Subject: Framework tender for folding firefighting hexacopters

Hello,

Our regional fire service needs an electric six-rotor aircraft to drop extinguishing capsules on small fires that crews cannot reach quickly. We will buy about 100 a year through an open tender. Price carries much of the score. We are aiming for €20,000 an aircraft with batteries, but without capsules or chargers.

Each aircraft carries three of our standard capsules: 180 mm in diameter, about 530 mm long, with a round nose and 10 kg each. The pilot must be able to drop them one at a time. No capsule may fall because power is lost, and the aircraft must report whether each holding point is shut.

Our charging trailers work with 52 V packs. We plan on 12 minutes of hover with all three capsules, at 13 kW. Take-off mass must stay under 100 kg. Without batteries and capsules it must stay under 50 kg, since two people lift it.

It travels folded, standing on its own landing gear, in a vehicle bay 1.8 m by 1.8 m and 0.95 m high. The propeller blades must not swing about on the road. The crew unfolds it by hand, in gloves and without tools.

Capsules are loaded and systems checked with people beside the aircraft, so the drives must be dead then. The pilot must arm and stop it from a safe distance.

It will work in rain, dust and smoke. Drives, actuators, switches and plugs in the open need IP54; everything else needs at least a rain cover. Our own workshops should be able to change a damaged arm or leg with hand tools.

Please tell us what you would propose.

Regards,
Equipment procurement, regional fire service

The designer's answer:

## What the brief asks of the structure

My mass estimate is 88 kg at take-off: 30 kg of capsules, 22 kg of batteries and 36 kg of aircraft. Small parts and wiring tend to grow, so I size the drives for 95 kg.

- **Loaded hover:** 95 × 9.81 / 6 = 155 N a rotor.
- **Full thrust:** 305 N a rotor, about 2.1 times the weight at 88 kg.
- **Hard landing, my own case:** 3 g on four feet, 88 × 9.81 × 3 / 4 = 650 N each.

## Fitting one-metre propellers into the bay

| Choice | Option | Result |
|---|---|---|
| Propeller | 800 mm | Hover power rises by a quarter to 16 kW; 3.12 kWh is flat in 11.5 minutes |
| | 1,250 mm | Even with the hinges 100 mm further out and the canopy 20 mm under the roof, the folded drives hang only about 10 mm above the ground |
| | **1,000 mm** | Fits, with 98 mm between neighbouring tips |
| Arm fold | Up | 1,176 mm high, and thrust pulls the joint open |
| | Sideways | Keeps the drives well off the ground, but thrust bends a vertical pivot and its play stays in flight |
| | **Down** | Thrust presses the joint's faces together |
| Arm moment | Ring tubes alone | 215 N m gives 274 MPa, and about 800 MPa at the bolt holes |
| | **Two plates** | 215 N m / 53 mm = 4 kN of push and pull |
| Capsule hold | Hook on the servo | 200 N × 16 mm = 3.2 N m, above its 2.5 N m stall |
| | Electromagnet | Drops the capsule when power fails |
| | **Hook blocked by a pawl** | Holds without power |

The rotors stand 1,098 mm from the centre, so the span over the tips is 3,196 mm. The hinge pivots lie at 630 mm. Folded, the drives hang about 55 mm above the ground, and the aircraft measures about 1.40 × 1.55 m over its blade holders.

## Tubes, and what price does to them

The arms are 45 × 2 tubes; the ring, skids, cross tubes and rack rails are 28 × 1.5, all in 7075. They weigh about 5.9 kg. Carbon tubes of the same size would save about 2.5 kg, but the mass limits hold without them, so the price aim decides for aluminium.

Each inner arm stub runs through a corner node into a block. The blocks are screwed between a 2 mm belly pan and a 4 mm top plate. At the outer face of the block the stub sees at most 305 N × 750 mm = 229 N m, or 82 MPa; the gear and rack that hang from the ring bring this down towards 215 N m. At the 5.5 mm drain hole in its underside, 305 N × 617 mm = 188 N m gives 68 MPa, which the notch trebles to about 200 MPa; the fatigue life there has still to be worked out.

## A hinge that thrust closes

The pivot lies 28 mm below the tube's axis. Full thrust gives 305 N × 468 mm = 143 N m, which the faces take about 55 mm above the pivot as 2.6 kN. The latch therefore holds only against the arm's weight and shocks.

The latch is a lever and link that go over centre. The link has an M4 x 0.7 thread at one end and M4 x 0.5 at the other, so one turn sets it by 0.2 mm. I estimate 1,850 N of push at dead centre and 740 N at rest. At dead centre, pin friction, taken as 0.15, also bends the rod, and together they give about 600 MPa at the thread root. It is therefore 42CrMo4, hardened to 34 HRC.

Disc springs on the pivot give about 5 N m of drag to steady a hanging arm.

## Drives and moving axes

| Axis | Needs | Has |
|---|---|---|
| Rotor, loaded hover | 6.7 N m at 2,820 rpm | 7 N m rated |
| Rotor, full thrust | 13.2 N m at 3,950 rpm | 14 N m peak, for 30 s |
| Release pawl | Friction at its face and bush: 0.2 × 178 N × (15.5 + 4.5) mm = 0.7 N m | 0.8 N m rated, 2.5 N m stall |
| Arm, latch, blades | Hand force | No motor |

The motors are direct-drive outrunners, so there is no gearbox. The lower of two 6001 bearings passes thrust into the motor base. Each blade pulls about 5 kN at full speed. Its M6 bolt is held by a hub bar below and a plate above, so it works in double shear: 5,000 / (2 × 20.1) = 124 MPa. A foam holder on the arm, with a closed window for both folded blades, is there to keep them still.

## Dropping one capsule at a time

The capsules hang side by side, 220 mm apart, each in two slings. One end of each sling is fixed; the other has a ring on a hook. The ring pulls with up to 200 N: 150 N of sling tension and a quarter of the capsule at 2.1 g. It hangs 16 mm beside the hook's pin, so its own load opens the hook once the pawl turns away. The pawl's face is concentric with the servo shaft, so the load does not turn the servo. A bush in the truss takes most of the push.

Two microswitches in series report each hook: one senses the hook, the other a tab on the pawl. The hook's switch alone would call a hook shut that nothing blocks. The pawl's switch opens once the tab has moved 0.9 mm at 10.7 mm from the shaft, or 5 degrees; the hook comes free at about 15.

Dropping an outer capsule first leaves 10 × 9.81 × 0.22 = 22 N m of imbalance, which the rotors trim with less than 7 N each.

## Landing gear

The legs are bent 28 × 3 tube. The skids tie front and rear feet together, so the sideways offset of 156 mm counts: 650 N × 156 mm = 101 N m, or 76 MPa. The legs are clamped and bolted in their upper tees, so the gear comes down for repair. A spare leg brings its cross-tube tee, which is bonded on.

## Making 100 a year

| Pieces | Material | Process |
|---|---|---|
| Arm, ring, skid and rack tubes | 7075-T6 | Sawn, drilled in jigs |
| Nodes, hinge halves, tees, stub blocks | 6061-T6 | Milled |
| Motor mount, controller strap | 6061-T6 | Sawn from extruded profile, milled |
| Legs | 6061-T6 | Tube bent soft, then aged |
| Top plate, rack trusses | 6061-T6 | Laser-cut |
| Pan, deck, tray, release covers | 5052-H32 | Laser-cut; pan and deck bent |
| Hooks, pawls | 420 stainless | Laser-cut, hardened |
| Knee and eye pins of the latch | C45 | Turned, tapped |
| Motor base, motor bell | 6061-T6 | Turned, milled |
| Canopy, lid | ABS | Vacuum-formed, trimmed |
| Bus bars | Copper | Laser-cut, tapped, tinned |
| Bus covers | ABS V0 | Printed |

Forming asks for draft, so the canopy walls lean by 3 degrees. The main inside corners of the hinge halves keep radii that 10 and 12 mm cutters can leave.

Stators with their magnet rings, controllers, blades, batteries, servos, slings, flight controller, radio and satellite receivers are bought.

## Power that stays off during loading

Two 14-cell, 30 Ah packs feed a contactor and two covered buses, with a 100 A fuse for each arm. Avionics and servos are fed ahead of the contactor, so crews check and load with the drives dead. A button on the belly only permits arming; the pilot then arms and stops by radio.

Two power cores and a signal lead run inside each arm. A bow of slack gives the 50 mm that folding draws. Rubber grommets and rounded mouths protect the leads.

## Assembly and repair

The ring comes first, then the stubs, blocks, pan and top plate. The frame's epoxy is injected once the plates have drawn the stubs level. Landing gear and rack go on from below, then the arms, batteries, canopy and propellers. An arm comes off by its pivot, latch pins and plugs.

## Check against the brief

The changes named below are not yet in the model that follows, and hold up its release.

| Target | Verdict |
|---|---|
| Three capsules, dropped singly | Met in layout; drops to be tested |
| Held without power, state reported | Holding to be tested under vibration; reporting met in layout: each hook's switch is in series with its pawl's, on the same plug |
| 12 minutes at 13 kW, 52 V | To be tested: 2.6 of 3.12 kWh; at 95 kg the shafts take 6 × 6.7 N m × 295 rad/s = 11.9 kW, so the draw may reach 14 kW and miss the target. 12 minutes would then take 2.8 kWh: does that suit the buyer? |
| Charged on the 52 V trailers | Met in voltage: 14 × 3.7 V = 52 V. Which plugs and charging current do the trailers have? |
| Take-off under 100 kg | Met: 88 kg estimated, 95 kg with growth |
| Under 50 kg to lift | Met: 36 kg, or 43 kg with growth |
| Bay 1.8 × 1.8 × 0.95 m | Met: about 1.40 × 1.55 × 0.833 m |
| Blades held on the road | To be tested |
| Unfolded by hand, in gloves | To be tested; about 50 N estimated to open a latch, and 38 N to raise an arm |
| Drives dead while loading, remote arm and stop | Met in layout; radio range and stop to be tested |
| IP54 in the open, rain cover elsewhere | Missed by the motors: IP54 shuts out a 1 mm wire, and their inlet windows measure 9 × 13 mm. Will the buyer take coated coils, or must the motors be closed and cooled through their cases? The rest is to be tested. The motors' cooling windows leave the coils open to dust and spray, so the coils are coated in resin, with the gaps between them left free for the cooling air; the motors are to be tested for heat, dust and spray with the windows open |
| Arm or leg changed with hand tools | Met for the folding arms and the legs; missed for an inner arm stub, which is bonded into the frame; node and block must clamp it by screws instead, and their grip has to be worked out |
| €20,000 | Not costed; aluminium tube, formed ABS and standard servos serve it, but parts and labour at 100 a year must be priced before release |

These weak spots stay open:

- Loaded hover uses 96% of the motors' rated torque. Climbs and gusts draw on the 30-second rating, of which full thrust takes 94%. If the heat test fails over 12 minutes at 6.7 N m or 30 seconds at 13.2 N m, the motors need a longer stator.
- The latch has no second catch. The lever needs a spring catch, worked in gloves; its shape and holding force have to be worked out.
- An unlatched arm outweighs its drag and must be lowered by hand: 3.4 kg × 9.81 × 0.38 m = 12.7 N m against 5 N m. A label by the lever, still to be added, must tell the crew to hold the arm at its motor before opening the latch. There, 468 mm from the pivot, it takes about 16 N to hold and 38 N to raise.
- Both hooks of a capsule must open. If one sticks, the capsule hangs askew. A shaft must join its two pawls, so that neither turns alone, with one servo in place of two that would work against each other. Its load of 2 × 0.7 = 1.4 N m is above the present servo's 0.8 N m rating, so a stronger one, rated above 1.4 N m, must be chosen and tested.
- The blade supplier must prove the roots by a pull of about twice the working load.

design.py (build123d, millimetres) builds the pieces and their assembly, and ends with product, the parts list, where each made piece names the folder of its shop programs. Its other words: bodies: what moves as one, the first standing still; joins: how the copies of a body hold; joints: a tree, each at 0 in the pose drawn; stops: copies that meet at the end of a range; loops: pins that close a linkage; springs: their two ends; cables: drawn only; order: each copy with the way it comes from, and how far; show: about six seconds of the product at work; carries: the load of its use; yearly: how many are made in a year; spec: the ratings, loads, sizes and flows of such a product; drives: what moves each axis; tools: tool points with their payload; balances: it walks, flies, swims or balances. Part 1 of 4:

FILE: design.py
"""The nose points along +x."""

import functools
import math

from build123d import *


def cos(angle):
    return math.cos(math.radians(angle))


def sin(angle):
    return math.sin(math.radians(angle))


def polar(radius, angle):
    return radius * cos(angle), radius * sin(angle)


BOTH = (1, -1)
UP, DOWN = (0, 0, 1), (0, 0, -1)
CLEAR = {2: 2.2, 3: 3.4, 4: 4.5, 5: 5.5, 6: 6.6}  # ISO 273 clearance holes
PITCH = {2: 0.4, 3: 0.5, 4: 0.7, 5: 0.8, 6: 1}
TUBE_PLAY, BOND_PLAY, LEAD_IN = 0.1, 0.3, 0.4  # play of a tube in a slit clamp, and in a seat that epoxy fills

ARM_D, ARM_WALL = 45, 2
TUBE_D, TUBE_WALL, LEG_WALL = 28, 1.5, 3
SLEEVE_D, SOCKET_D, RING_D = 52, 33, 34
ARM_BORE, TUBE_BORE = ARM_D + TUBE_PLAY, TUBE_D + TUBE_PLAY
ARM_BOND, TUBE_BOND = ARM_D + BOND_PLAY, TUBE_D + BOND_PLAY
PASSAGE_D, INSERT_L, MOUNT_INSERT_L, COLLAR_T = 31, 36, 69, 1.5  # anti-crush inserts

# Frame: heights count from the plane of the hexagon
FRAME_Z, APOTHEM = 620, 370
CORNER = APOTHEM / cos(30)
ARM_ANGLES = [30 + 60 * k for k in range(6)]
NODE_IN, NODE_OUT, NODE_SCREW, NODE_FLAT, NODE_BLEND = -49, 9, -24, 25.5, 3
SOCKET_FLOOR, SOCKET_END, SOCKET_BOLTS = 37, 86, (66, 79)
# Each stub ends in a block between the pan and the top plate, which take its 215 N m of full thrust as 4 kN of pull and push
STUB_START, STUB_BLOCK, STUB_THREAD = 293, (55, 56, 50), 10
STUB_BLOCK_R, STUB_BOLTS = STUB_START + STUB_BLOCK[0] / 2, [(19.5 * i, 22.5 * j) for i in BOTH for j in BOTH]
TOP_PLATE, TOP_PLATE_T = (262, 303), 4  # apothems

# Arm hinge: x counts outward from the faces that meet in flight
SPLIT, FOLD_STOP = 638, 100
FOLDS = [99, 100, 99, 97, 94, 99]
PIVOT, PIVOT_D, PIVOT_HEAD, EAR_R = (-8, -28), 8, 11, 8
EAR_OUT, KNUCKLE, KNUCKLE_ROOM, FORK_PLAY = 24, 14.3, 20.5, 0.3
BUSH_D, BUSH_L, BUSH_FLANGE = 10, 10, 1
EAR_IN = KNUCKLE + BUSH_FLANGE
SPRING_SEAT, SPRING_STACK, SPRING_FREE, SPRING_PAIR = 20.3, 5.7, 6.45, 1.8  # disc springs on the left ear
INNER_L, INNER_SEAT, INNER_SCREW, INNER_PINCH = 67, 23, -51, (-61, -46)
OUTER_L, OUTER_SEAT, OUTER_SCREW, OUTER_PINCH = 58, 10, 38, (37, 52)
INSERT_SCREW = OUTER_SCREW - OUTER_SEAT
FLANGE_D, FLANGE_L, MOUTH_R = 55, 7, 2
LIP_D, LIP_T, LIP_H, LIP_SPAN = 43, 3, 4, (-6, 15)  # two lips keep the loom from between the closing faces
PINCH_Z, PINCH_HALF, PINCH_BOTTOM, KEEL = -32, 8, -37, -26.5
SLIT, SAW_D, SAW_Z, INNER_SLIT, OUTER_SLIT = 1.6, 63, -48, -52, 43
CORNER_R, RIB_R = 5.5, 6.5  # inside corners, left by 10 and 12 mm cutters
LEVER_PIN, EYE_PIN, LATCH_PIN_D, BARREL_D = (-9, 34), (7, 37), 5, 8
LUG_HALF, LUG_R, EYE_R, FORK_W, FORK_FLOOR, REST_L = 5.5, 5, 6.5, 4.4, 29, 8
LEVER_L, LEVER_HALF, TIP_HALF, LEVER_BELLY, LEVER_WEB, LEVER_TOP, KNEE_ROOM = 71, 8.5, 7, 5, 10, 13, 8.6
REST_Z = LEVER_PIN[1] - EYE_R  # the shut lever lies level on its rest, 10.6 degrees past dead centre
# The link is set 0.68 longer than its room at dead centre: it pushes with 1850 N there and with 740 N at rest, and about 50 N at the lever's tip opens it
LINK_L, LINK_D, LINK_TAIL, LINK_THREADS = 55.4, 4, 3.3, ((13, 0.7), (11, 0.5))  # length and pitch at the knee and at the eye

# Outer arm and drive: z counts upward from the tube's axis, as in flight
ARM_END, ROTOR_X = 503, 460
MOUNT_FROM, MOUNT_TO, MOUNT_TOP, MOUNT_HALF = -53, 43, 30, 38  # from the rotor's axis
MOUNT_SCREWS, LAMP_SCREW, MOUNT_PINCH, MOUNT_PINCH_Z = (-18, -1), 33, (-40, 18), -33
KEEL_HALF, KEEL_Z, KEEL_END = 11, -48, 28
MOTOR_BOLTS = [(22 * i, 32 * j) for i in BOTH for j in BOTH]
MOTOR_D, STATOR_D, STATOR_BORE, STATOR_Z, STATOR_H = 120, 110, 78, 41, 18
TEETH, MAGNETS, AIR_GAP, MAGNET_T = 36, 42, 0.5, 2.5
SHAFT_D, BEARING_D, BEARING_W, BEARING_Z = 12, 28, 8, (33, 54)  # 6001 bearings
BALL_D, BALL_R, SEAL_R = 4.76, 10, 8.6
WAVE_FITTED, WAVE_FREE, WAVE_T = 1.5, 3, 0.3
AIR_WAYS, AIR_WAY_D, AIR_WAY_R, DUCT, DUCT_END = [30 + 60 * k for k in range(6)], 16, 27, (12, 9), 45
INLET_WINDOWS, WINDOW, WINDOW_R = [10 + 20 * k for k in range(-8, 8)], (9, 13), 48.5
RING_Z, BELL_Z, BELL_TOP, VENTS = 39, 62, 74, 14
HUB_T, HUB_W, HUB_PCD, HUB_PLATE_T, PILOT_D = 8, 32, 30, 4, 16
BLADE_PIVOT, BLADE_FOLD, ROOT_D, ROOT_T, WASHER_T, BLADE_BUSH_D, BLADE_BUSH_L = 40, 93, 30, 7.8, 1, 10, 10
DRAG_RING, DRAG_CORD, DRAG_GROOVE = 16, 4, (4.7, 3.1)  # an O-ring in the hub, squeezed by 17% under the lower washer, keeps a blade as it is set
DRAG_RADII = [DRAG_RING / 2 + 0.25 + step for step in (0, DRAG_GROOVE[0])]  # the groove's boss stretches the O-ring by 3%
BLADE_BOLT_FIT = 6.1  # the hub plate bears on the blade bolts, which take a blade's 5 kN in double shear
BLADE_STOP = 106  # from straight out, where a blade meets the hub
HUB_TOP = BELL_TOP + HUB_T + BLADE_BUSH_L
BLADE_Z = HUB_TOP - WASHER_T - ROOT_T / 2
WASHER_Z = BLADE_Z - ROOT_T / 2 - WASHER_T
DRAG_Z = (BELL_TOP + HUB_T - DRAG_GROOVE[1] + WASHER_Z) / 2
HUB_BOLTS = [polar(HUB_PCD / 2, 45 + 90 * k) for k in range(4)]
FULL_RPM = 3950  # a rotor lifts 305 N for 13.2 N m; in loaded hover, 155 N for 6.7 N m at 2820 rpm
# Blade stations: distance from the bolt, chord, thickness, pitch angle. At full speed the tip twists about 2 degrees; divergence lies above 6000 rpm
BLADE = [(2, 29, 7.2, 0), (30, 35, 7.8, 3), (60, 45, 8.3, 11), (95, 58, 8.4, 17), (135, 62, 8, 18), (185, 59, 7.2, 16),
         (245, 52, 6.2, 14), (310, 44, 5.1, 12), (350, 39, 4.4, 11), (390, 34, 3.7, 10), (425, 28, 3, 9.5), (460, 22, 2.4, 9)]
ESC_X, ESC_L, ESC_W, ESC_Z, ESC_H = 324, 118, 54, 26, 30
ESC_BOLTS = [(25 * i, 32 * j) for i in BOTH for j in BOTH]
ESC_LUGS, ESC_SEAM, ESC_COVER, STRAP_DRAW = (24, 30), 35, (14, 40, 22), 1.5  # the gap under the lugs lets the screws draw the strap tight
STRAP_L, STRAP_TOP, LOOM_HOLE_X, LOOM_HOLE_D = 66, ESC_LUGS[0] - STRAP_DRAW, 276, 25
GROMMET_T = 1.5  # wall and lips
HOLDER_T, HOLDER_BORE = 20, 42
HOLDER_POSES = [(120, -6), (135, -4), (135, 0), (105, -8), (135, -9), (138, 0)]
ROTOR_POSES = [1, 3, 1, 6, 6.5, 1]

# Landing gear
LEG_X, LEG_Y = polar(APOTHEM, 60)
SPLAY, KNEE_Z, ANKLE_Z, BEND_R = (165, 156), -165, -495, 84
SPLAY_ANGLE = math.degrees(math.atan2(SPLAY[1], SPLAY[0]))
FOOT_X, FOOT_Y = LEG_X + SPLAY[0], LEG_Y + SPLAY[1]
FOAM_D, SKID_L = 45, 1124
SKID_Z = FOAM_D / 2 - FRAME_Z
CAP_L, TEE_FLOOR, LONG_TEE, SHORT_TEE = 32, 17, 84, 48
TEE_EAR, TEE_EAR_HALF, TEE_PINCH, TEE_SLIT = 26, 7, 21.5, 2.5
TEE_BOLT, TEE_PLUGS = 35, [(9 * side, 9.5) for side in BOTH]
CROSS_Z, RAIL_DOWN = -106, 46  # the rail's place counts down the slant from the knee
SLANT = Vector(*SPLAY, ANKLE_Z - KNEE_Z).normalized()
RAIL = Vector(LEG_X, LEG_Y, KNEE_Z) + SLANT * RAIL_DOWN
RAIL_LEAN = math.degrees(math.asin(SLANT.X))
RAIL_FLOOR, RAIL_TEE, RAIL_BOLT, CAP_W, CAP_GAP, CAP_EAR = 26, 60, 48, 50, 0.5, 5
CAP_BOLTS = [(9 * i, 20.5 * j) for i in BOTH for j in BOTH]

# Rack and capsules
CAPSULE_D, CAPSULE_PITCH, CAPSULE_Z, CAPSULE_NOSE, CAPSULE_REAR, CAPSULE_TAIL = 180, 220, -348, 134, -115, -300
TAIL_DRUM = 104
STATIONS = [-CAPSULE_PITCH, 0, CAPSULE_PITCH]
TRUSS_X, TRUSS_T, TRUSS_TOP, TRUSS_BOTTOM, PAD_T, PAD_FREE = 92, 8, -183, -281, 4, 4.6  # straps drawn to 150 N squeeze the rubber pads by 13%
TRUSS_PINCH = RAIL.Y + 23
SLING_W, SLING_T, ANCHOR_Z = 20, 1.5, -298
# Release unit: places count from the hook's pin, heights from the truss's outer face
HOOK_Y, HOOK_Z, HOOK_T, HOOK_SWING, PAWL_SWING = -108, -262, 4, 45, 70
SPLINE, PAWL_L, PAWL_GAP, HOOK_PLAY, RING_AT, RING_WIRE, RING_DROP = (20, 18), 16, 0.5, 0.4, (16, -14), 4, 24
STOP_R, STOP_ANGLE, POST_D, POST_H, HOOK_PIN_D, COVER_T = 13, 150, 7, 14, 6, 3
PAWL_Z, PAWL_SEAT_D, PAWL_BUSH_L = 0.5, 9, 3  # the pawl's bush runs in a reamed hole of the truss, which takes the hook's push off the servo
POSTS = [polar(STOP_R, STOP_ANGLE), (39, 32)]
SERVO_Y = SPLINE[1] + 10
SERVO_BOLTS = [(SPLINE[0] + 5 * i, SERVO_Y + 24 * j) for i in BOTH for j in BOTH]  # standard servo, 48 x 10
SWITCH, SWITCH_AT = (6.5, 12.8, 5.8), (-7.7, 21.4)  # ultra-subminiature microswitch, holes at 6.5
SWITCH_BOLTS = [(SWITCH_AT[0] - 1.75, SWITCH_AT[1] + 3.25 * side) for side in BOTH]
PAWL_TAB, PAWL_SWITCH = 14.5, (14.5, 16)  # a second switch, turned by a quarter, meets the pawl's tab as the first meets the hook's tail
PAWL_SWITCH_BOLTS = [(PAWL_SWITCH[0] + w, PAWL_SWITCH[1] - u) for u, w in SWITCH_BOLTS]

# Aerials
MAST_R, WHIP_R, CLAMP_W, CLAMP_TOP, MAST_L, MAST_D, PUCK_D = 492, 481, 10, 33, 64, 7, 63
MAST_THREAD, STUD_L, RELIEF = 5, 8, 1.5
CLAMP_BOLT, CLAMP_EAR, CLAMP_GAP = 32, 6, 0.75
SADDLE, SADDLE_FOOT, SADDLE_FLOOR, WHIP_L = (23, 16, 14), 38, 2.5, 134
SMA_D, SMA_PITCH, SMA_L, SMA_FLATS, SMA_NUT = 6.35, 0.706, 8, 8, 2  # SMA bulkhead jack, 1/4-36

SHELL_WALL, CANOPY_Z, SEAM_Z, SEAL_T, SEAL_FREE = 2.5, -6, 145, 1, 1.5  # the lid squeezes its foam seal by a third
NOTCH_R = 335
# One quarter of each ring, from the rim to the crown: the front wall's end, the front corner's end and
# the side corner's start, each as x, y, z and the length over which that corner is rounded
CANOPY = [
    [(331, 147, -16, 18), (293, 213, -16, 18), (38.5, 360, -16, 14)],  # the walls have 3 degrees of draft
    [(323, 146, 124, 18), (286, 210, 92, 18), (36.5, 355, 77, 14)],
    [(304, 150, 139, 16), (246, 197, 128, 30), (62, 247, 124, 45)],
    [(258, 148, 175, 14), (196, 180, 164, 40), (66, 192, 162, 55)],
    [(160, 143, 202, 10), (130, 162, 192, 18), (50, 166, 194, 38)],
    [(50, 138, 213, 6), (42, 149, 213, 6), (20, 152, 213, 10)],
    [(12, 110, 213, 2), (10, 116, 213, 2), (4, 118, 213, 2)]]
CANOPY_BLENDS = [(0.12, 0.4), (0.3, 0.12), (0.4, 0.45), (0.45, 0.45), (0.45, 0.45)]  # share of the bands below and above a ring that is rounded
# Lid fittings: x counts up the slope from the seam
RECESS, RECESS_W, LEAF_T, CATCH_PIN = 3, 26, 1.5, (-30, 0, 2.5)
CATCH_RIVETS, KEEPER_RIVETS = [(-15, 0), (-24, 0)], [(22, 5), (22, -5)]
LID_HINGE_Y, LID_PIN, LEAF_RIVETS, LID_OPEN = 80, (0, 0, 3), [(13, 9), (13, -9)], 80

# Under the canopy
PAN_T, PAN_APOTHEM, PAN_WALL_W, SHEET_BEND = 2, 328, 280, 3
FLOOR_Z = -STUB_BLOCK[2] / 2
BLOCK_R, BLOCK_SIDE = 313, 60
BEAM_Y, BEAM_L, BEAM_W, BEAM_H, BEAM_WALL, BEAM_BOLTS, BEAM_HANGERS = 110, 630, 20, STUB_BLOCK[2], 3, (-300, -120, 120, 300), (-282, 282)
DECK_Z, DECK_T, DECK_FROM, DECK_TO, DECK_HALF, DECK_LIP, DECK_BOLTS = FLOOR_Z + BEAM_H, 3, -258, 152, 122, 22, (-250, -155, 145)
BATTERY, BATTERY_Y, BELTS, BELT_W, BELT_T = (270, 120, 150), 61, (-85, -37, 37, 85), 25, 1.5
TRAY_X, TRAY, DAMPER_H = 222, (110, 250, 3), 15
TRAY_Z = DECK_Z + DAMPER_H + TRAY[2]
DAMPERS = [(33 * i, BEAM_Y * j) for i in BOTH for j in BOTH]
# A bus on each side feeds three arms: places count from the middle of its cover
BUS_Y, BUS_COVER, BUS_WALL, BUS_BASE_T = 180, (122, 94, 22), 2, 10
BAR_SPAN, BAR_W, BAR_T, BAR_Y, BAR_FEED, BAR_WAYS, BAR_BOLTS = (-32, 56), 14, 6, 36, -24, (0, 24, 48), (12, 36)
FUSE_PITCH, FUSE_TAB, PAD_BOLT, PAD_OUTLET = 30, 0.8, 10, 21  # MIDI bolt-down fuse; an outlet pad counts from the fuse's screw
LUG_PALM, LUG_BARREL, LUG_L = 3, 13, 34  # tube lug for 35 mm2, M6
BULLET_D, BULLET_L, BULLET_PIN = 12, 22, (7, 12)
BOARD, BOARD_AT, BOARD_RISE = (96, 64, 1.6), (0, -68), 5
BOARD_PLUGS = {"supply": (40, -9), "enable": (40, 9), "control": (-27, 25)}
STATION_PLUGS = [(0, y) for y in (-20, 0, 20)]
BOARD_BOLTS = [(44 * i, 28 * j) for i in BOTH for j in BOTH]
# Cased units: length, width, height, and place on the tray, deck or pan
CONTROLLER, CONTROLLER_AT = (78, 46, 24), (0, 0)
RADIO, RADIO_AT = (60, 34, 16), (0, 52)
SENSOR, SENSOR_AT = (60, 52, 26), (-212, 0)
CONVERTER, CONVERTERS_AT = (60, 40, 20), [(240, 50), (240, -50)]
INLET, INLETS_AT = (26, 42, 16), [(-227, 94 * side) for side in BOTH]
RACK_BOX, RACK_BOXES_AT, RACK_PORTS, TRUNK_D, RACK_PLUG_L = (72, 30, 20), [(0, y) for y in (-60, 0, 60)], (24, 8, -8, -24), 10, 28
UNIT_EAR, DECK_HOLE = 3, (56, 20)
BUTTON_D, BUTTON_L, BUTTON_AT, TOGGLE_AT, DECK_HOLE_AT = 16, 24, (-300, 0), (15, 86), (-156, 0)


def bore(d, start, way, depth, mode=Mode.SUBTRACT):
    """A round hole in the part being built."""
    with BuildSketch(Plane(start, z_dir=way)) as circle:
        Circle(d / 2)
    extrude(circle.sketch, depth, mode=mode)


def boss(d, start, way, length):
    bore(d, start, way, length, Mode.ADD)


def cross_hole(d, x, z):
    """A hole right through, along y."""
    bore(d, (x, -60, z), (0, 1, 0), 120)


def seat(d, mouth, way, depth):
    """A bore with a lead-in chamfer."""
    bore(d, mouth, way, depth)
    add(Solid.make_cone(d / 2 + LEAD_IN, d / 2 - LEAD_IN, 2 * LEAD_IN, Plane(mouth, z_dir=way)), mode=Mode.SUBTRACT)


def block(xs, ys, zs, mode=Mode.ADD):
    with Locations(tuple(sum(pair) / 2 for pair in (xs, ys, zs))):
        Box(*(abs(b - a) for a, b in (xs, ys, zs)), mode=mode)


def outline(*corners, mode=Mode.ADD):
    """A polygon in the sketch being drawn; a corner's third number rounds it."""
    face = Face(Wire.make_polygon([c[:2] for c in corners]))
    for corner in corners:
        if len(corner) == 3:
            face = face.fillet_2d(corner[2], [face.vertices().sort_by_distance((*corner[:2], 0))[0]])
    add(face if face.normal_at().Z > 0 else -face, mode=mode)


def disc(d, at=(0, 0), mode=Mode.ADD):
    with Locations(tuple(at)):
        Circle(d / 2, mode=mode)


def holes(d, places):
    with Locations(*places):
        Circle(d / 2, mode=Mode.SUBTRACT)


def turned(*corners, mode=Mode.ADD):
    """A body of revolution about z, from corners (radius, z)."""
    with BuildSketch(Plane.XZ) as half:
        outline(*corners)
    revolve(half.sketch, Axis.Z, mode=mode)


def tube(d, wall, start, end):
    """A length of tube along x."""
    with BuildSketch(Plane.YZ.offset(start)) as section:
        Circle(d / 2)
        Circle(d / 2 - wall, mode=Mode.SUBTRACT)
    extrude(section.sketch, end - start)


def make_ring(outside, inside, height):
    with BuildPart() as ring:
        with BuildSketch():
            Circle(outside / 2)
            Circle(inside / 2, mode=Mode.SUBTRACT)
        extrude(amount=height)
    return ring.part


# ---- Frame


SOCKET_WAYS = [Vector(polar(1, 120 * side)) for side in BOTH]


def node_form():
    with BuildPart() as node:
        with BuildSketch(Plane((NODE_IN, 0, 0), x_dir=UP, z_dir=(1, 0, 0))):
            Circle(SLEEVE_D / 2)
        extrude(amount=NODE_OUT - NODE_IN)
        for way in SOCKET_WAYS:
            with BuildSketch(Plane(way * 14, x_dir=UP, z_dir=way)):
                Circle(SOCKET_D / 2)
            extrude(amount=SOCKET_END - 14)
        fillet(node.edges().filter_by(GeomType.BSPLINE), NODE_BLEND)
        for side in BOTH:
            block((NODE_IN, NODE_OUT), (-10, 10), (side * NODE_FLAT, side * SLEEVE_D), Mode.SUBTRACT)
    return node.part


def make_node():
    with BuildPart() as node:
        add(node_form())
        seat(ARM_BOND, (NODE_OUT, 0, 0), (-1, 0, 0), NODE_OUT - NODE_IN)
        bore(CLEAR[4], (NODE_SCREW, 0, SLEEVE_D), DOWN, 2 * SLEEVE_D)  # the epoxy goes in from below
        for way in SOCKET_WAYS:
            seat(TUBE_BOND, way * SOCKET_END, -way, SOCKET_END - SOCKET_FLOOR)
            for along in SOCKET_BOLTS:
                bore(CLEAR[3], way * along + Vector(0, 0, SOCKET_D), DOWN, 2 * SOCKET_D)
    return node.part


def make_side_tube(carries_leg=False):
    with BuildPart() as side_tube:
        tube(TUBE_D, TUBE_WALL, SOCKET_FLOOR - CORNER / 2, CORNER / 2 - SOCKET_FLOOR)
        for end in BOTH:
            for along in SOCKET_BOLTS:
                bore(CLEAR[3], (end * (CORNER / 2 - along), 0, TUBE_D), DOWN, 2 * TUBE_D)
        if carries_leg:
            cross_hole(CLEAR[4], 0, 0)
    return side_tube.part


def make_leg_side_tube():
    return make_side_tube(carries_leg=True)


def make_stub():
    with BuildPart() as stub:
        tube(ARM_D, ARM_WALL, STUB_START - SPLIT, -INNER_SEAT - COLLAR_T)
        bore(4, (CORNER + NODE_SCREW - SPLIT, 0, 0), UP, ARM_D)
        cross_hole(CLEAR[4], INNER_SCREW, 0)
        bore(CLEAR[5], (WHIP_R - SPLIT, 0, 0), DOWN, ARM_D)  # passes the whip's lead and its 4 mm MMCX plug in one arm, and drains the others
    return stub.part


def make_stub_block():
    length, width, height = STUB_BLOCK
    with BuildPart() as stub_block:
        Box(*STUB_BLOCK)
        seat(ARM_BOND, (length / 2, 0, 0), (-1, 0, 0), length)
        bore(CLEAR[4], (0, 0, 0), (0, 1, 0), width)  # way in for the epoxy
        for x, y in STUB_BOLTS:
            for side in BOTH:
                bore(5, (x, y, side * height / 2), (0, 0, -side), STUB_THREAD + 1.5 * PITCH[5])
    return stub_block.part


def make_insert(length=INSERT_L, screws=(INSERT_SCREW,)):
    """Its collar stops on the tube's end, and two of its screws, run in loosely, clock it while the epoxy cures."""
    r, collar, inside = (ARM_D - BOND_PLAY) / 2 - ARM_WALL, ARM_D / 2 - 0.5, PASSAGE_D / 2
    with BuildPart() as insert:
        with BuildSketch() as half:
            outline((0, inside), (0, collar), (COLLAR_T, collar), (COLLAR_T, r), (length - 1, r), (length, r - 1), (length, inside + 2), (length - 3, inside))
        revolve(half.sketch, Axis.X)
        for x in screws:
            cross_hole(4, x, 0)
    return insert.part


def make_stub_bush():
    grip = ARM_D / 2 - ARM_WALL + 0.3
    with BuildPart() as bush:
        turned((13, -2, 1.5), (ARM_D / 2, -2), (ARM_D / 2, 0), (grip, 0), (grip, 8), (grip - 1, 10), (grip - 3, 10), (grip - 3, 1), (13, 1, 1))
    return bush.part


def make_mount_insert():
    with BuildPart() as insert:
        add(make_insert(MOUNT_INSERT_L, [MOUNT_TO - x for x in MOUNT_SCREWS]))
        cross_hole(CLEAR[3], MOUNT_TO - LAMP_SCREW, 0)
    return insert.part


# ---- Arm hinge and latch


def pinch_slit(start, end):
    """The cut of a slitting saw through a sleeve's pinch lug."""
    with BuildSketch(Plane.XZ) as cut:
        with Locations(((start + end) / 2, SAW_Z)):
            SlotCenterToCenter(abs(end - start), SAW_D)
    extrude(cut.sketch, SLIT / 2, both=True, mode=Mode.SUBTRACT)


def pinch_holes(d, places):
    """Clearance on the +y side of a slit, thread on the other."""
    for x, z in places:
        bore(CLEAR[d], (x, 0, z), (0, 1, 0), 15)
        bore(d, (x, 0, z), (0, -1, 0), 15)


def ribbed_sleeve(d, xs, ribs):
    """A length of sleeve with ribs (half width, reach along z) blended into it."""
    with BuildSketch(Plane.YZ.offset(xs[0])) as section:
        Circle(d / 2)
        for half, reach in ribs:
            outline((-half, 0), (half, 0), (half, reach), (-half, reach))
        fillet([v for v in section.vertices() if abs(v.Y) > 1 and abs(math.hypot(v.X, v.Y) - d / 2) < 0.01], RIB_R)
    extrude(section.sketch, xs[1] - xs[0])


def fork_slot(length):
    """The slot through a latch lug, from the hinge's face."""
    with BuildSketch(Plane.YZ) as slot:
        with Locations((0, FORK_FLOOR + 15)):
            SlotOverall(30, FORK_W, rotation=90)
    extrude(slot.sketch, length, mode=Mode.SUBTRACT)


def passage(mouth, way, length):
    """The loom's way along x, with a rounded mouth."""
    r = PASSAGE_D / 2
    with BuildSketch() as half:
        outline((mouth - way, 0), (mouth - way, r + MOUTH_R + 0.2), (mouth, r + MOUTH_R + 0.2), (mouth, r, MOUTH_R), (way * length, r), (way * length, 0))
    revolve(half.sketch, Axis.X, mode=Mode.SUBTRACT)


def make_inner_hinge():
    top, right, (px, pz), (lx, lz) = SLEEVE_D / 2 + 2.5, -EAR_IN - FORK_PLAY, PIVOT, LEVER_PIN
    with BuildPart() as half:
        ribbed_sleeve(SLEEVE_D, (-INNER_L, 0), [(PINCH_HALF, PINCH_BOTTOM)])
        ribbed_sleeve(SLEEVE_D, (lx - 14, 0), [(LUG_HALF, lz + LUG_R)])
        ribbed_sleeve(SLEEVE_D, (px - EAR_R - 2, 0), [(EAR_OUT, pz - EAR_R)])
        with BuildSketch(Plane.XZ):  # pinch lug, keel, ears and lever lug
            lug = INNER_PINCH[1] + 6
            outline((-INNER_L, top), (-INNER_L, PINCH_BOTTOM, 3), (lug, PINCH_BOTTOM, 3), (lug, KEEL, CORNER_R), (px - EAR_R - 3, KEEL, CORNER_R), (px - 4.5, pz - EAR_R, EAR_R),
                    (0, pz - EAR_R, EAR_R), (0, top), (lx + 4, lz + LUG_R, 4), (lx - 4, lz + LUG_R, 4), (lx - 14, top))
        extrude(amount=SLEEVE_D, both=True, mode=Mode.INTERSECT)
        with BuildSketch(Plane.YZ):  # room for the knuckle
            outline((right, -45), (EAR_IN, -45), (EAR_IN, pz + EAR_R + 2, 3.2), (right, pz + EAR_R + 2, 3.2))
        extrude(amount=-KNUCKLE_ROOM, mode=Mode.SUBTRACT)
        with BuildSketch(Plane.YZ):  # landing for the heel
            outline((right, -45), (EAR_IN, -45), (EAR_IN, KEEL, 3.2), (right, KEEL, 3.2))
        extrude(amount=px - 2 * EAR_R, mode=Mode.SUBTRACT)
        fork_slot(lx - 14)
        seat(ARM_BORE, (-INNER_L, 0, 0), (1, 0, 0), INNER_L - INNER_SEAT)
        seat(ARM_BORE, (0, 0, 0), (-1, 0, 0), LIP_H + 0.5)
        passage(-LIP_H - 0.5, -1, INNER_L)
        pinch_slit(-INNER_L - SAW_D, INNER_SLIT)
        pinch_holes(3, [(x, PINCH_Z) for x in INNER_PINCH])
        bore(PIVOT_D, (px, 0, pz), (0, 1, 0), EAR_OUT)
        bore(PIVOT_HEAD, (px, 0, pz), (0, -1, 0), EAR_OUT)
        block((-KNUCKLE_ROOM, 0), (SPRING_SEAT, EAR_OUT), (-45, pz + EAR_R + 0.5), Mode.SUBTRACT)  # seat for the disc springs
        cross_hole(LATCH_PIN_D, *LEVER_PIN)
        cross_hole(CLEAR[4], INNER_SCREW, 0)
    return half.part


def make_outer_hinge():
    ridge, (px, pz), (ex, ez) = -KEEL, PIVOT, EYE_PIN
    heel = [tuple(Vector(px, pz) + Vector(-reach, KEEL - pz).rotate(Axis.Z, FOLD_STOP))[:2] for reach in (2, 17)]  # meets the keel when folded
    with BuildPart() as half:
        ribbed_sleeve(SLEEVE_D, (0, OUTER_L), [(PINCH_HALF, PINCH_BOTTOM), (LUG_HALF, ez + EYE_R)])
        ribbed_sleeve(FLANGE_D, (0, FLANGE_L), [(LUG_HALF, ez + EYE_R), (KNUCKLE, -50)])
        block((px - EAR_R, 0), (-KNUCKLE, KNUCKLE), (-50, pz + EAR_R))
        with BuildSketch(Plane.XZ) as side:  # knuckle, heel, keel, pinch lug, the lever's rest and the fork
            lug = OUTER_PINCH[0] - 6
            outline((0, pz + EAR_R), (px, pz + EAR_R), *heel, (heel[1][0] + 5, heel[1][1]), (FLANGE_L, pz - 6), (FLANGE_L, KEEL, CORNER_R), (lug, KEEL, CORNER_R), (lug, PINCH_BOTTOM, 3),
                    (OUTER_L, PINCH_BOTTOM, 3), (OUTER_L, REST_Z), (OUTER_L - REST_L, REST_Z), (OUTER_L - REST_L - 3, ridge, CORNER_R), (ex + 13, ridge, CORNER_R),
                    (ex + 5, ez + EYE_R, 6), (0, ez + EYE_R, 6))
            disc(2 * EAR_R, PIVOT)
            fillet(side.vertices().sort_by_distance((px, pz - EAR_R))[0], CORNER_R)
        extrude(amount=SLEEVE_D, both=True, mode=Mode.INTERSECT)
        with BuildSketch(Plane.YZ):  # lips
            Circle(LIP_D / 2)
            Circle(LIP_D / 2 - LIP_T, mode=Mode.SUBTRACT)
            outline((-LIP_D, LIP_SPAN[0]), (LIP_D, LIP_SPAN[0]), (LIP_D, LIP_SPAN[1]), (-LIP_D, LIP_SPAN[1]), mode=Mode.INTERSECT)
        extrude(amount=-LIP_H)
        fork_slot(ex + 13)
        seat(ARM_BORE, (OUTER_L, 0, 0), (-1, 0, 0), OUTER_L - OUTER_SEAT)
        passage(0, 1, OUTER_L)
        pinch_slit(OUTER_L + SAW_D, OUTER_SLIT)
        pinch_holes(3, [(x, PINCH_Z) for x in OUTER_PINCH])
        cross_hole(BUSH_D, *PIVOT)
        cross_hole(BARREL_D, *EYE_PIN)
        cross_hole(CLEAR[4], OUTER_SCREW, 0)
    return half.part


def make_lever():
    with BuildPart() as lever:
        with BuildSketch(Plane.XZ):
            outline((-LUG_R, LEVER_TOP, 2), (-LUG_R, -LUG_R, 4.8), (LUG_R, -LUG_R, 4.8), (LUG_R, LEVER_BELLY, 3.5), (LEVER_L - 13, LEVER_BELLY, 3.5), (LEVER_L - 8, -EYE_R, 2),
                    (LEVER_L + 6, -EYE_R, 5), (LEVER_L + 8, 5.5, 3.5), (LEVER_L + 18, -5, 6), (LEVER_L + 26, -3), (LEVER_L + 26, 0), (LEVER_L + 19, -1.5, 3.5), (LEVER_L + 8, LEVER_TOP, 12))
        extrude(amount=LEVER_HALF, both=True)
        for side in BOTH:  # the narrower tip
            block((LEVER_L - 10, 2 * LEVER_L), (side * TIP_HALF, side * LEVER_HALF), (-LEVER_TOP, LEVER_TOP), Mode.SUBTRACT)
        with BuildSketch(Plane.XY.offset(LEVER_WEB)):  # channel over the lugs, the link and its nut
            wide = LUG_HALF + 0.2
            outline((-10, -wide), (LEVER_L - 14, -wide, 3.5), (LEVER_L - 14, wide, 3.5), (-10, wide))
            with Locations((LEVER_L - 7, 0)):
                RectangleRounded(28, KNEE_ROOM, 3.2)
        extrude(amount=-20, mode=Mode.SUBTRACT)
        cross_hole(LATCH_PIN_D, 0, 0)
        cross_hole(BARREL_D, LEVER_L, 0)
    return lever.part


def make_link():
    """A rod from the knee (z = 0) to the eye. Its two pitches differ, so that one turn by the tommy hole sets the latch by 0.2.
    The barrels' friction bends it as it passes dead centre, so its threads run out without a relief."""
    with BuildPart() as link:
        boss(LINK_D, (0, 0, -LINK_TAIL), UP, LINK_L + 2 * LINK_TAIL)
        cross_hole(1.5, 0, LINK_L / 2)
    return link.part


def make_pivot_pin():
    """0.04 under its reamed holes; z counts from the knuckle's middle. Its head slides in the right ear, and presses the knuckle on the left one."""
    r, head, end = PIVOT_D / 2 - 0.02, PIVOT_HEAD / 2 - 0.02, SPRING_SEAT + SPRING_STACK
    with BuildPart() as pin:
        turned((0, -EAR_OUT), (head, -EAR_OUT), (head, -EAR_IN - 0.3), (head - 0.3, -EAR_IN), (r, -EAR_IN), (r, end - 0.3), (r - 0.3, end), (0, end))
        bore(5, (0, 0, end), DOWN, 12)
        bore(5, (0, 0, -EAR_OUT), UP, 12)
    return pin.part


def plain_pin(d, half):
    """0.04 under its reamed holes, with a lead-in."""
    r = d / 2 - 0.02
    turned((0, -half), (r, -half), (r, half - 0.3), (r - 0.3, half), (0, half))


def make_lever_pin():
    with BuildPart() as pin:
        plain_pin(LATCH_PIN_D, LEVER_HALF + 0.1)
        bore(3, (0, 0, -2 * LEVER_HALF), UP, 4 * LEVER_HALF)
    return pin.part


def make_barrel(half):
    """The link screws through it, and keeps it in its fork."""
    with BuildPart() as pin:
        plain_pin(BARREL_D, half)
        bore(LINK_D, (-BARREL_D, 0, 0), (1, 0, 0), 2 * BARREL_D)
        for end in BOTH:
            bore(2.5, (0, 0, end * half), (0, 0, -end), 1)
    return pin.part


def make_eye_pin():
    return make_barrel(LUG_HALF - 0.1)  # flush, so that the lever closes over it


def make_knee_pin():
    return make_barrel(TIP_HALF + 1.5)


def make_pivot_bush():
    r = BUSH_D / 2 + 0.015  # pressed into the knuckle
    with BuildPart() as bush:
        turned((PIVOT_D / 2, -BUSH_FLANGE), (EAR_R, -BUSH_FLANGE), (EAR_R, 0), (r, 0), (r, BUSH_L - 0.6), (r - 0.3, BUSH_L), (PIVOT_D / 2, BUSH_L))
    return bush.part


def make_disc_spring():
    """Three nested pairs of DIN 2093 A16 in series. Their 1900 N gives about 5 N m of drag, which steadies a hanging arm."""
    cone = SPRING_STACK / 3 - SPRING_PAIR
    with BuildPart() as spring:
        for k in range(3):
            low, high = (EAR_R, PIVOT_D / 2 + 0.1)[::-1 if k % 2 else 1]
            z = k * SPRING_STACK / 3
            turned((low, z - 0.02), (low, z + SPRING_PAIR), (high, z + cone + SPRING_PAIR + 0.02), (high, z + cone))
    return spring.part


# ---- Outer arm and drive


def make_arm_tube():
    with BuildPart() as arm:
        tube(ARM_D, ARM_WALL, OUTER_SEAT + COLLAR_T, ARM_END - COLLAR_T)
        for x in (OUTER_SCREW, *(ROTOR_X + x for x in MOUNT_SCREWS)):
            cross_hole(CLEAR[4], x, 0)
        cross_hole(CLEAR[3], ROTOR_X + LAMP_SCREW, 0)
        bore(LOOM_HOLE_D, (LOOM_HOLE_X, 0, 0), UP, ARM_D)
    return arm.part


def make_arm_grommet():
    """As it lies in the tube's curved wall."""
    outside, inside = ARM_D / 2, ARM_D / 2 - ARM_WALL
    with BuildPart() as grommet:
        with BuildPart(mode=Mode.PRIVATE) as wall:
            tube(ARM_D, ARM_WALL, -ARM_D, ARM_D)
            bore(LOOM_HOLE_D, (0, 0, 0), UP, ARM_D)
        tube(2 * (outside + GROMMET_T), outside - inside + 2 * GROMMET_T, -ARM_D, ARM_D)
        bore(LOOM_HOLE_D + 2 * GROMMET_T, (0, 0, 0), UP, ARM_D, Mode.INTERSECT)
        bore(LOOM_HOLE_D - 2 * GROMMET_T, (0, 0, 0), UP, ARM_D)
        add(wall.part, mode=Mode.SUBTRACT)
    return grommet.part


def mount_section(spare=0):
    """The profile; as extruded it has metal to spare on its top and in its bore."""
    with BuildSketch() as section:
        Circle(SLEEVE_D / 2)
        outline((-MOUNT_HALF, MOUNT_TOP + spare), (-MOUNT_HALF, MOUNT_TOP - 6, 1), (-21, MOUNT_TOP - 6, 3), (-21, 0), (21, 0), (21, MOUNT_TOP - 6, 3),
                (MOUNT_HALF, MOUNT_TOP - 6, 1), (MOUNT_HALF, MOUNT_TOP + spare))
        outline((-KEEL_HALF, 0), (-KEEL_HALF, KEEL_Z, 1), (KEEL_HALF, KEEL_Z, 1), (KEEL_HALF, 0))
        Circle(ARM_BORE / 2 - spare, mode=Mode.SUBTRACT)
        outline((-7, -39, 2), (-7, KEEL_Z), (7, KEEL_Z), (7, -39, 2), mode=Mode.SUBTRACT)
        if spare:
            fillet(section.vertices().group_by(Axis.Y)[-1], spare)
    return section.sketch


def make_motor_mount():
    with BuildPart() as mount:
        extrude(Plane.YZ.offset(MOUNT_FROM) * mount_section(), MOUNT_TO - MOUNT_FROM)
        seat(ARM_BORE, (MOUNT_FROM, 0, 0), (1, 0, 0), MOUNT_TO - MOUNT_FROM)
        with BuildSketch(Plane.XZ):
            with Locations((-33, 0), (16, 0)):  # windows between the three bands
                SlotOverall(30, 13, rotation=90)
            with Locations(*[(MOUNT_FROM + 9 + 12.5 * k, KEEL_Z) for k in range(6)]):  # cooling ribs
                SlotOverall(16, 7, rotation=90)
            outline((KEEL_END, KEEL_Z - 1), (MOUNT_TO + 1, KEEL_Z - 1), (MOUNT_TO + 1, -27), (KEEL_END, -27, 3.5))  # room for the lamp
        extrude(amount=MOUNT_HALF, both=True, mode=Mode.SUBTRACT)
        block((MOUNT_FROM, MOUNT_TO), (-1.5, 1.5), (KEEL_Z, 0), Mode.SUBTRACT)  # pinch slit
        bore(22, (0, 0, MOUNT_TOP), DOWN, MOUNT_TOP)  # room for the shaft's screw
        for x, y in MOTOR_BOLTS:
            bore(CLEAR[4], (x, y, MOUNT_TOP), DOWN, 6)
        for x in MOUNT_SCREWS:
            cross_hole(CLEAR[4], x, 0)
        cross_hole(CLEAR[3], LAMP_SCREW, 0)
        pinch_holes(5, [(x, MOUNT_PINCH_Z) for x in MOUNT_PINCH])
    return mount.part


def motor_base_form():
    """The lower bearing is bonded against its shoulder and takes the thrust; the upper one slides in its H7 seat on a wave spring."""
    low, high, floor = *BEARING_Z, BEARING_Z[1] - WAVE_FITTED
    rim, hub, seat_r = MOTOR_D / 2 - 2, BEARING_D / 2 + 4, BEARING_D / 2 + 0.01
    with BuildPart() as base:  # inside
        turned((seat_r + LEAD_IN, MOUNT_TOP), (rim - 3, MOUNT_TOP), (rim, MOUNT_TOP + 3), (rim, MOUNT_TOP + 6), (STATOR_BORE / 2 + 4, MOUNT_TOP + 6), (STATOR_BORE / 2 + 4, STATOR_Z),
               (STATOR_BORE / 2 - 0.03, STATOR_Z), (STATOR_BORE / 2 - 0.03, STATOR_Z + STATOR_H - 1), (STATOR_BORE / 2 - 1, STATOR_Z + STATOR_H), (hub, STATOR_Z + STATOR_H),
               (hub, high + BEARING_W), (seat_r + LEAD_IN, high + BEARING_W), (seat_r, high + BEARING_W - LEAD_IN), (seat_r, floor), (seat_r - 2, floor),
               (seat_r - 2, low + BEARING_W), (seat_r, low + BEARING_W), (seat_r, MOUNT_TOP + LEAD_IN))
    return base.part


def make_motor_base():
    with BuildPart() as base:
        add(motor_base_form())
        with BuildSketch(Plane.XY.offset(MOUNT_TOP)):  # air ways between the spokes, and inlet windows under the coils
            with Locations(*[polar(AIR_WAY_R, angle) for angle in AIR_WAYS]):
                Circle(AIR_WAY_D / 2)
            with Locations(*[Rot(0, 0, angle) * Pos(WINDOW_R, 0) for angle in INLET_WINDOWS]):
                RectangleRounded(*WINDOW, 3.2)
        extrude(amount=BELL_Z, mode=Mode.SUBTRACT)
        with BuildSketch(Plane.XY.offset(MOUNT_TOP)):  # ducts lead over the mount from the windows to the air ways
            with Locations(*[Rot(0, 0, angle) * Pos((AIR_WAY_R + DUCT_END) / 2, 0) for angle in AIR_WAYS]):
                SlotCenterToCenter(DUCT_END - AIR_WAY_R, DUCT[0])
        extrude(amount=DUCT[1], mode=Mode.SUBTRACT)
        with BuildSketch(Plane.XY.offset(MOUNT_TOP)):  # way for the phase leads
            with Locations((2 - MOTOR_D / 2, 0)):
                RectangleRounded(26, 22, CORNER_R)
        extrude(amount=6, mode=Mode.SUBTRACT)
        for x, y in MOTOR_BOLTS:
            bore(4, (x, y, MOUNT_TOP), UP, 8.5)
    return base.part


def make_outer_ring():
    with BuildPart() as ring:  # with its two seals
        add(make_ring(BEARING_D, 2 * SEAL_R, BEARING_W))
        with Locations((0, 0, BEARING_W / 2)):
            Torus(BALL_R, BALL_D / 2 + 0.02, mode=Mode.SUBTRACT)
    return ring.part


def make_inner_ring():
    with BuildPart() as ring:
        add(make_ring(2 * SEAL_R - 0.1, SHAFT_D, BEARING_W))
        with Locations((0, 0, BEARING_W / 2)):
            Torus(BALL_R, BALL_D / 2)
    return ring.part


def make_wave_spring():
    middle = (WAVE_FITTED - WAVE_T) / 2
    rims = [Edge.make_spline([(*polar(r, angle), middle + (middle + 0.1) * cos(3 * angle)) for angle in range(0, 360, 15)], periodic=True) for r in (10.5, 13.5)]
    with BuildPart() as spring:
        add(Solid.extrude(Face.make_surface_from_curves(*rims), (0, 0, WAVE_T)))
    return spring.part


def make_stator():
    """Wound stator of the frameless motor."""
    with BuildPart() as stator:
        turned((STATOR_BORE / 2, 0), (STATOR_BORE / 2 + 4, 0), (STATOR_BORE / 2 + 4, STATOR_H), (STATOR_BORE / 2, STATOR_H))
        with Locations((0, 0, STATOR_H / 2)):
            with PolarLocations(STATOR_D / 2 - 7, TEETH):  # teeth
                Box(14, 3.5, STATOR_H)
            with PolarLocations(STATOR_D / 2 - 6, TEETH):  # coils
                Box(9, 7, STATOR_H + 5)
    return stator.part


def make_magnet_ring():
    """Steel ring with its magnets."""
    inside = STATOR_D / 2 + AIR_GAP
    with BuildPart() as ring:
        turned((inside + MAGNET_T, RING_Z), (MOTOR_D / 2, RING_Z), (MOTOR_D / 2, BELL_Z), (inside + MAGNET_T, BELL_Z))
        with Locations((0, 0, STATOR_Z + STATOR_H / 2)):
            with PolarLocations(inside + MAGNET_T / 2 + 0.1, MAGNETS):
                Box(MAGNET_T + 0.2, 7, STATOR_H)
    return ring.part


def make_bell():
    rim, spigot = MOTOR_D / 2, STATOR_D / 2 + AIR_GAP + MAGNET_T - 0.03
    with BuildPart() as bell:
        turned((SHAFT_D / 2, BELL_Z), (8, BELL_Z), (8, BELL_Z + 1), (20, BELL_Z + 1), (20, BELL_Z + 6), (spigot - 3, BELL_Z + 6), (spigot - 3, BELL_Z - 2.5), (spigot, BELL_Z - 2.5),
               (spigot, BELL_Z), (rim, BELL_Z), (rim, BELL_Z + 8), (rim - 2, BELL_Z + 9), (22, BELL_TOP - 2), (21, BELL_TOP), (SHAFT_D / 2, BELL_TOP))
        with BuildSketch(Plane.XY.offset(BELL_Z + 6)):  # fan windows
            with PolarLocations(rim - 3, VENTS):
                Rectangle(10, 16)
        extrude(amount=-10, mode=Mode.SUBTRACT)
        for x, y in HUB_BOLTS:
            bore(4, (x, y, BELL_TOP), DOWN, BELL_TOP - BELL_Z)
    return bell.part


def make_motor_shaft():
    journal, press, end = SHAFT_D / 2 + 0.005, SHAFT_D / 2 + 0.02, BEARING_Z[0] + 0.2  # m5 in the bearings, which takes 0.01 of their C3 clearance
    with BuildPart() as shaft:
        turned((0, end), (journal - 0.5, end), (journal, end + 1), (journal, BELL_Z + 0.5), (press, BELL_Z + 1), (press, BELL_TOP), (PILOT_D / 2 - 0.03, BELL_TOP),
               (PILOT_D / 2 - 0.03, BELL_TOP + 3), (0, BELL_TOP + 3))
        bore(6, (0, 0, end), UP, 15)
    return shaft.part


def make_bearing_spacer():
    return make_ring(16, SHAFT_D + 0.2, BEARING_Z[1] - BEARING_Z[0] - BEARING_W)  # carries the shaft screw's pull from inner ring to inner ring


def make_hub():
    with BuildPart() as hub:
        with BuildSketch():
            SlotCenterToCenter(2 * BLADE_PIVOT, HUB_W, rotation=90)
        extrude(amount=HUB_T)
        block((-HUB_W / 2, HUB_W / 2), (-18, 18), (0, HUB_TOP - BELL_TOP))
        with BuildSketch():
            Circle(PILOT_D / 2)
            with Locations(*HUB_BOLTS):
                Circle(CLEAR[4] / 2)
            with Locations((0, BLADE_PIVOT), (0, -BLADE_PIVOT)):
                Circle(3)
        extrude(amount=HUB_TOP, mode=Mode.SUBTRACT)
        with BuildSketch(Plane.XY.offset(HUB_T)), Locations((0, BLADE_PIVOT), (0, -BLADE_PIVOT)):  # grooves for the O-rings
            Circle(DRAG_RADII[1])
            Circle(DRAG_RADII[0], mode=Mode.SUBTRACT)
        extrude(amount=-DRAG_GROOVE[1], mode=Mode.SUBTRACT)
    return hub.part

def make_hub_plate():
    with BuildPart() as plate:
        with BuildSketch():
            SlotCenterToCenter(2 * BLADE_PIVOT, HUB_W, rotation=90)
            holes(CLEAR[4], HUB_BOLTS)
            holes(BLADE_BOLT_FIT, [(0, BLADE_PIVOT), (0, -BLADE_PIVOT)])
        extrude(amount=HUB_PLATE_T)
    return plate.part


def blade_station(x, thick, angle, hand):
    """The plane of one station: its x runs along the chord to the leading edge, its y upward. The cambered section is centred on the root."""
    return Plane((x, 0, -0.28 * thick), x_dir=(0, hand * cos(angle), sin(angle)), z_dir=(hand, 0, 0))


def make_blade(hand):
    """hand: 1 turns anticlockwise seen from above, -1 clockwise."""
    with BuildPart() as blade:
        for x, chord, thick, angle in BLADE:
            with BuildSketch(blade_station(x, thick, angle, hand)):
                with BuildLine():
                    nose, tail, land = Vector(chord / 2, 0), Vector(-chord / 2, 0), Vector(polar(0.5, 90 - angle))
                    Bezier(nose + land, (0.46 * chord, 0.95 * thick), (0, 1.05 * thick), tail + land)
                    Line(tail + land, tail - land)
                    Bezier(tail - land, (0, 0), (0.46 * chord, -0.45 * thick), nose - land)
                    Line(nose - land, nose + land)
                make_face()
        loft()
        turned((0, -ROOT_T / 2), (ROOT_D / 2 - 0.2, -ROOT_T / 2), (ROOT_D / 2, 0), (ROOT_D / 2 - 0.2, ROOT_T / 2), (0, ROOT_T / 2))
        bore(BLADE_BUSH_D, (0, 0, ROOT_T), DOWN, 2 * ROOT_T)
    return blade.part


def make_blade_ccw():
    return make_blade(1)


def make_blade_cw():
    return make_blade(-1)


def make_blade_bush():
    return make_ring(BLADE_BUSH_D - 0.2, 6.2, BLADE_BUSH_L)  # the bolt is tightened on it, and leaves the blade free


def make_drag_ring():
    with BuildPart() as ring:
        Torus((DRAG_RING + DRAG_CORD) / 2, DRAG_CORD / 2)
    return ring.part


def make_blade_washer():
    return make_ring(ROOT_D - 3, BLADE_BUSH_D + 0.2, WASHER_T)


def make_shaft_washer():
    return make_ring(16, CLEAR[6], 2)


def make_esc():
    top, (length, width, height) = ESC_Z + ESC_H, ESC_COVER
    with BuildPart() as esc:
        with BuildSketch(Plane.XY.offset(ESC_Z)):
            RectangleRounded(ESC_L, ESC_W, 4)
        extrude(amount=ESC_H)
        with Locations(*[(-ESC_L / 2 + 10 + 7 * k, 0, top) for k in range(12)]):  # fins
            Box(4.5, ESC_W, 18, mode=Mode.SUBTRACT)
        block((ESC_L / 2 - 28, ESC_L / 2), (-ESC_W, ESC_W), (top - 5, top), Mode.SUBTRACT)
        with BuildSketch(Plane.XY.offset(ESC_SEAM)):  # seam between case and heat sink
            Rectangle(ESC_L + 2, ESC_W + 2)
            RectangleRounded(ESC_L - 1, ESC_W - 1, 3.5, mode=Mode.SUBTRACT)
        extrude(amount=0.6, mode=Mode.SUBTRACT)
        corners = [(i * (ESC_L / 2 - 4.5), j * (ESC_W / 2 - 4.5), top - 9) for i in BOTH for j in BOTH]
        with Locations(*corners):
            Box(10, 10, 9, align=(Align.CENTER, Align.CENTER, Align.MIN), mode=Mode.SUBTRACT)
        with BuildSketch(Plane.XY.offset(ESC_Z)), Locations((ESC_L / 2, 0)):  # cover over the phase leads
            RectangleRounded(2 * length, width, 3)
        extrude(amount=height)
        with Locations(*corners, *[((ESC_L + length) / 2, side * (width / 2 - 5), ESC_Z + height) for side in BOTH]):  # case screws
            add(make_button_screw(3, 6))
        block((-ESC_L / 2 - 1, 0), (-8, 8), (ESC_Z + 11, ESC_Z + 21))  # status window
        block((-STRAP_L / 2, STRAP_L / 2), (-14, 14), (17, ESC_Z))  # saddle
        bore(ARM_D, (-ESC_L, 0, 0), (1, 0, 0), 2 * ESC_L)
        with BuildSketch(Plane.XY.offset(ESC_LUGS[0])):  # lugs
            for x, y in ESC_BOLTS:
                with Locations((x, y * 0.9)):
                    SlotOverall(17, 10, rotation=90)
            holes(CLEAR[4], ESC_BOLTS)
        extrude(amount=ESC_LUGS[1] - ESC_LUGS[0])
    return esc.part


def strap_section():
    r = ARM_D / 2
    with BuildSketch() as section:
        Circle(r + 2)
        outline((-r - 2, 0), (r + 2, 0), (r + 2, STRAP_TOP - 7, 2), (37, STRAP_TOP - 7, 1), (37, STRAP_TOP, 1), (-37, STRAP_TOP, 1), (-37, STRAP_TOP - 7, 1), (-r - 2, STRAP_TOP - 7, 2))
        Circle(r, mode=Mode.SUBTRACT)
        outline((-r, 0), (r, 0), (r, ARM_D), (-r, ARM_D), mode=Mode.SUBTRACT)
    return section.sketch


def make_esc_strap():
    with BuildPart() as strap:
        extrude(Plane.YZ * strap_section(), STRAP_L / 2, both=True)
        with BuildSketch(Plane.XZ):  # window between the two bands
            with Locations((0, -25)):
                SlotOverall(66, 34, rotation=90)
        extrude(amount=ARM_D, both=True, mode=Mode.SUBTRACT)
        for x, y in ESC_BOLTS:
            bore(4, (x, y, STRAP_TOP), DOWN, 8)
    return strap.part


def make_lamp():
    with BuildPart() as lamp:
        boss(ARM_D + 3, (MOUNT_TO, 0, 0), (1, 0, 0), 9)
        with BuildSketch(Plane.XZ):
            outline((MOUNT_TO, 0), (MOUNT_TO, -28), (KEEL_END + 3, -28), (KEEL_END + 3, KEEL_Z, 2), (MOUNT_TO + 9, KEEL_Z, 5), (MOUNT_TO + 9, 0))
        extrude(amount=15, both=True)
        boss(PASSAGE_D - 0.4, (MOUNT_TO, 0, 0), (-1, 0, 0), 16)
        for side in BOTH:
            bore(3, (LAMP_SCREW, side * 8, 0), (0, side, 0), 10)
    return lamp.part


def make_holder():
    """Firm EVA foam, 55 Shore C (about 1.5 MPa). Drawn across the arm: x along the hinge's axis, y toward the blades."""
    with BuildPart() as holder:
        with BuildSketch():
            outline((-64, 130, 10), (-64, 32, 4), (-54, 22, 3), (-14, 19), (-14, -19), (-50, -22, 3), (-52, -42, 4), (-36, -57, 4), (48, -57, 6), (81, 56, 10), (81, 130, 10))
            Circle(HOLDER_BORE / 2, mode=Mode.SUBTRACT)
            holes(10, [polar(25, angle) for angle in (-75, -25, 25, 75)])
            outline((-52, 64, 4), (69, 64, 4), (69, 118, 4), (-52, 118, 4), mode=Mode.SUBTRACT)
        extrude(amount=HOLDER_T)
    return holder.part


# ---- Landing gear


def tee_pinches(length):
    return [(TEE_PINCH, length - 7), (TEE_PINCH, length - 19)]


def make_tee(length):
    """A bonded ring along x and a slit socket along z, each with a bolt through its tube."""
    with BuildPart() as tee:
        with BuildSketch(Plane.YZ):
            Circle(RING_D / 2)
            outline((-RING_D / 2, 0), (RING_D / 2, 0), (RING_D / 2, TEE_FLOOR), (-RING_D / 2, TEE_FLOOR))
        extrude(amount=RING_D / 2, both=True)
        with BuildSketch(Plane.XY.offset(TEE_FLOOR)) as socket:
            Circle(SOCKET_D / 2)
            outline((0, -TEE_EAR_HALF), (TEE_EAR, -TEE_EAR_HALF, 1), (TEE_EAR, TEE_EAR_HALF, 1), (0, TEE_EAR_HALF))
            fillet([v for v in socket.vertices() if 0 < v.X < SOCKET_D / 2], RIB_R)
        extrude(amount=length - TEE_FLOOR)
        seat(TUBE_BOND, (RING_D / 2, 0, 0), (-1, 0, 0), RING_D)
        seat(TUBE_BORE, (0, 0, length), DOWN, length - TEE_FLOOR)
        with BuildSketch(Plane.YZ):
            with Locations((0, length)):
                SlotOverall(56, TEE_SLIT, rotation=90)
        extrude(amount=TEE_EAR, mode=Mode.SUBTRACT)
        pinch_holes(3, tee_pinches(length))
        for z in (0, TEE_BOLT):
            cross_hole(CLEAR[4], 0, z)
    return tee.part


def make_leg_tee():
    with BuildPart() as tee:
        add(make_tee(LONG_TEE))
        for x, z in TEE_PLUGS:  # ways in and out for the epoxy, which screws close
            bore(3, (x, 0, z), (0, 1, 0), RING_D)
    return tee.part


def make_short_tee():
    return make_tee(SHORT_TEE)


def make_rail_tee():
    """A socket along z on a saddle that leans with the leg."""
    leg = Plane.XY.rotated((0, RAIL_LEAN, 0))
    with BuildPart() as tee:
        with BuildSketch(Plane.XY.offset(-10)):
            RectangleRounded(RING_D + 1, CAP_W, 2)
        extrude(amount=RAIL_FLOOR + 10)
        with BuildSketch(Plane((0, 0, 0), x_dir=leg.y_dir, z_dir=leg.x_dir)):
            Circle(TUBE_D / 2)
            outline((-30, CAP_GAP), (30, CAP_GAP), (30, -30), (-30, -30))
            for side in BOTH:
                outline((side * 30, CAP_EAR + 2), (side * (RING_D + 1) / 2, CAP_EAR + 2, CORNER_R), (side * (RING_D + 1) / 2, 45), (side * 30, 45))
        extrude(amount=50, both=True, mode=Mode.SUBTRACT)
        boss(SOCKET_D, (0, 0, RAIL_FLOOR), UP, RAIL_TEE - RAIL_FLOOR)
        seat(TUBE_BOND, (0, 0, RAIL_TEE), DOWN, RAIL_TEE - RAIL_FLOOR)
        cross_hole(CLEAR[4], 0, RAIL_BOLT)
        for x, y in CAP_BOLTS:
            bore(3, leg.from_local_coords((x, y, 0)), leg.z_dir, 14)
    return tee.part


def make_rail_cap():
    with BuildPart() as cap:
        with BuildSketch(Plane.YZ) as section:
            outline((-CAP_W / 2, -CAP_GAP), (-CAP_W / 2, -CAP_EAR - 3), (CAP_W / 2, -CAP_EAR - 3), (CAP_W / 2, -CAP_GAP))
            Circle(RING_D / 2)
            fillet([v for v in section.vertices() if abs(v.X) < RING_D / 2 and v.Y < -CAP_EAR], 3.2)
            Circle(TUBE_D / 2, mode=Mode.SUBTRACT)
            outline((-30, -CAP_GAP), (30, -CAP_GAP), (30, 30), (-30, 30), mode=Mode.SUBTRACT)
        extrude(amount=CAP_L / 2, both=True)
        for x, y in CAP_BOLTS:
            bore(CLEAR[3], (x, y, 0), DOWN, RING_D)
    return cap.part


def make_leg(hand=1):
    """Drawn in its own plane: x outward along the splay. The cross tube's bolt lies on the neutral axis of a landing's moment."""
    reach = math.hypot(*SPLAY)
    with BuildPart() as leg:
        with BuildLine(Plane.XZ):
            FilletPolyline((0, -TEE_FLOOR), (0, KNEE_Z), (reach, ANKLE_Z), (reach, SKID_Z + TEE_FLOOR), radius=BEND_R)
        with BuildSketch(Plane.XY.offset(-TEE_FLOOR)):
            Circle(TUBE_D / 2)
            Circle(TUBE_D / 2 - LEG_WALL, mode=Mode.SUBTRACT)
        sweep()
        for x, z, bearing in ((0, -TEE_BOLT, 60), (0, CROSS_Z, 0), (reach, SKID_Z + TEE_BOLT, 90)):  # each bolt's angle from the nose
            way = Vector(*polar(1, hand * (bearing - SPLAY_ANGLE)))
            bore(CLEAR[4], Vector(x, 0, z) - way * TUBE_D, way, 2 * TUBE_D)
    return leg.part


def make_opposite_leg():
    return make_leg(-1)


def make_plain_tube(half, bolts):
    with BuildPart() as length:
        tube(TUBE_D, TUBE_WALL, -half, half)
        for end in BOTH:
            cross_hole(CLEAR[4], end * bolts, 0)
    return length.part


def make_skid():
    return make_plain_tube(SKID_L / 2, FOOT_X)


def make_cross_tube():
    return make_plain_tube(LEG_Y - TEE_FLOOR, LEG_Y - TEE_BOLT)


def make_rail():
    return make_plain_tube(RAIL.X - RAIL_FLOOR, RAIL.X - RAIL_BOLT)


def make_skid_sleeve():
    return make_ring(FOAM_D, TUBE_D - 1, SKID_L / 2 - FOOT_X - RING_D / 2 - 1)
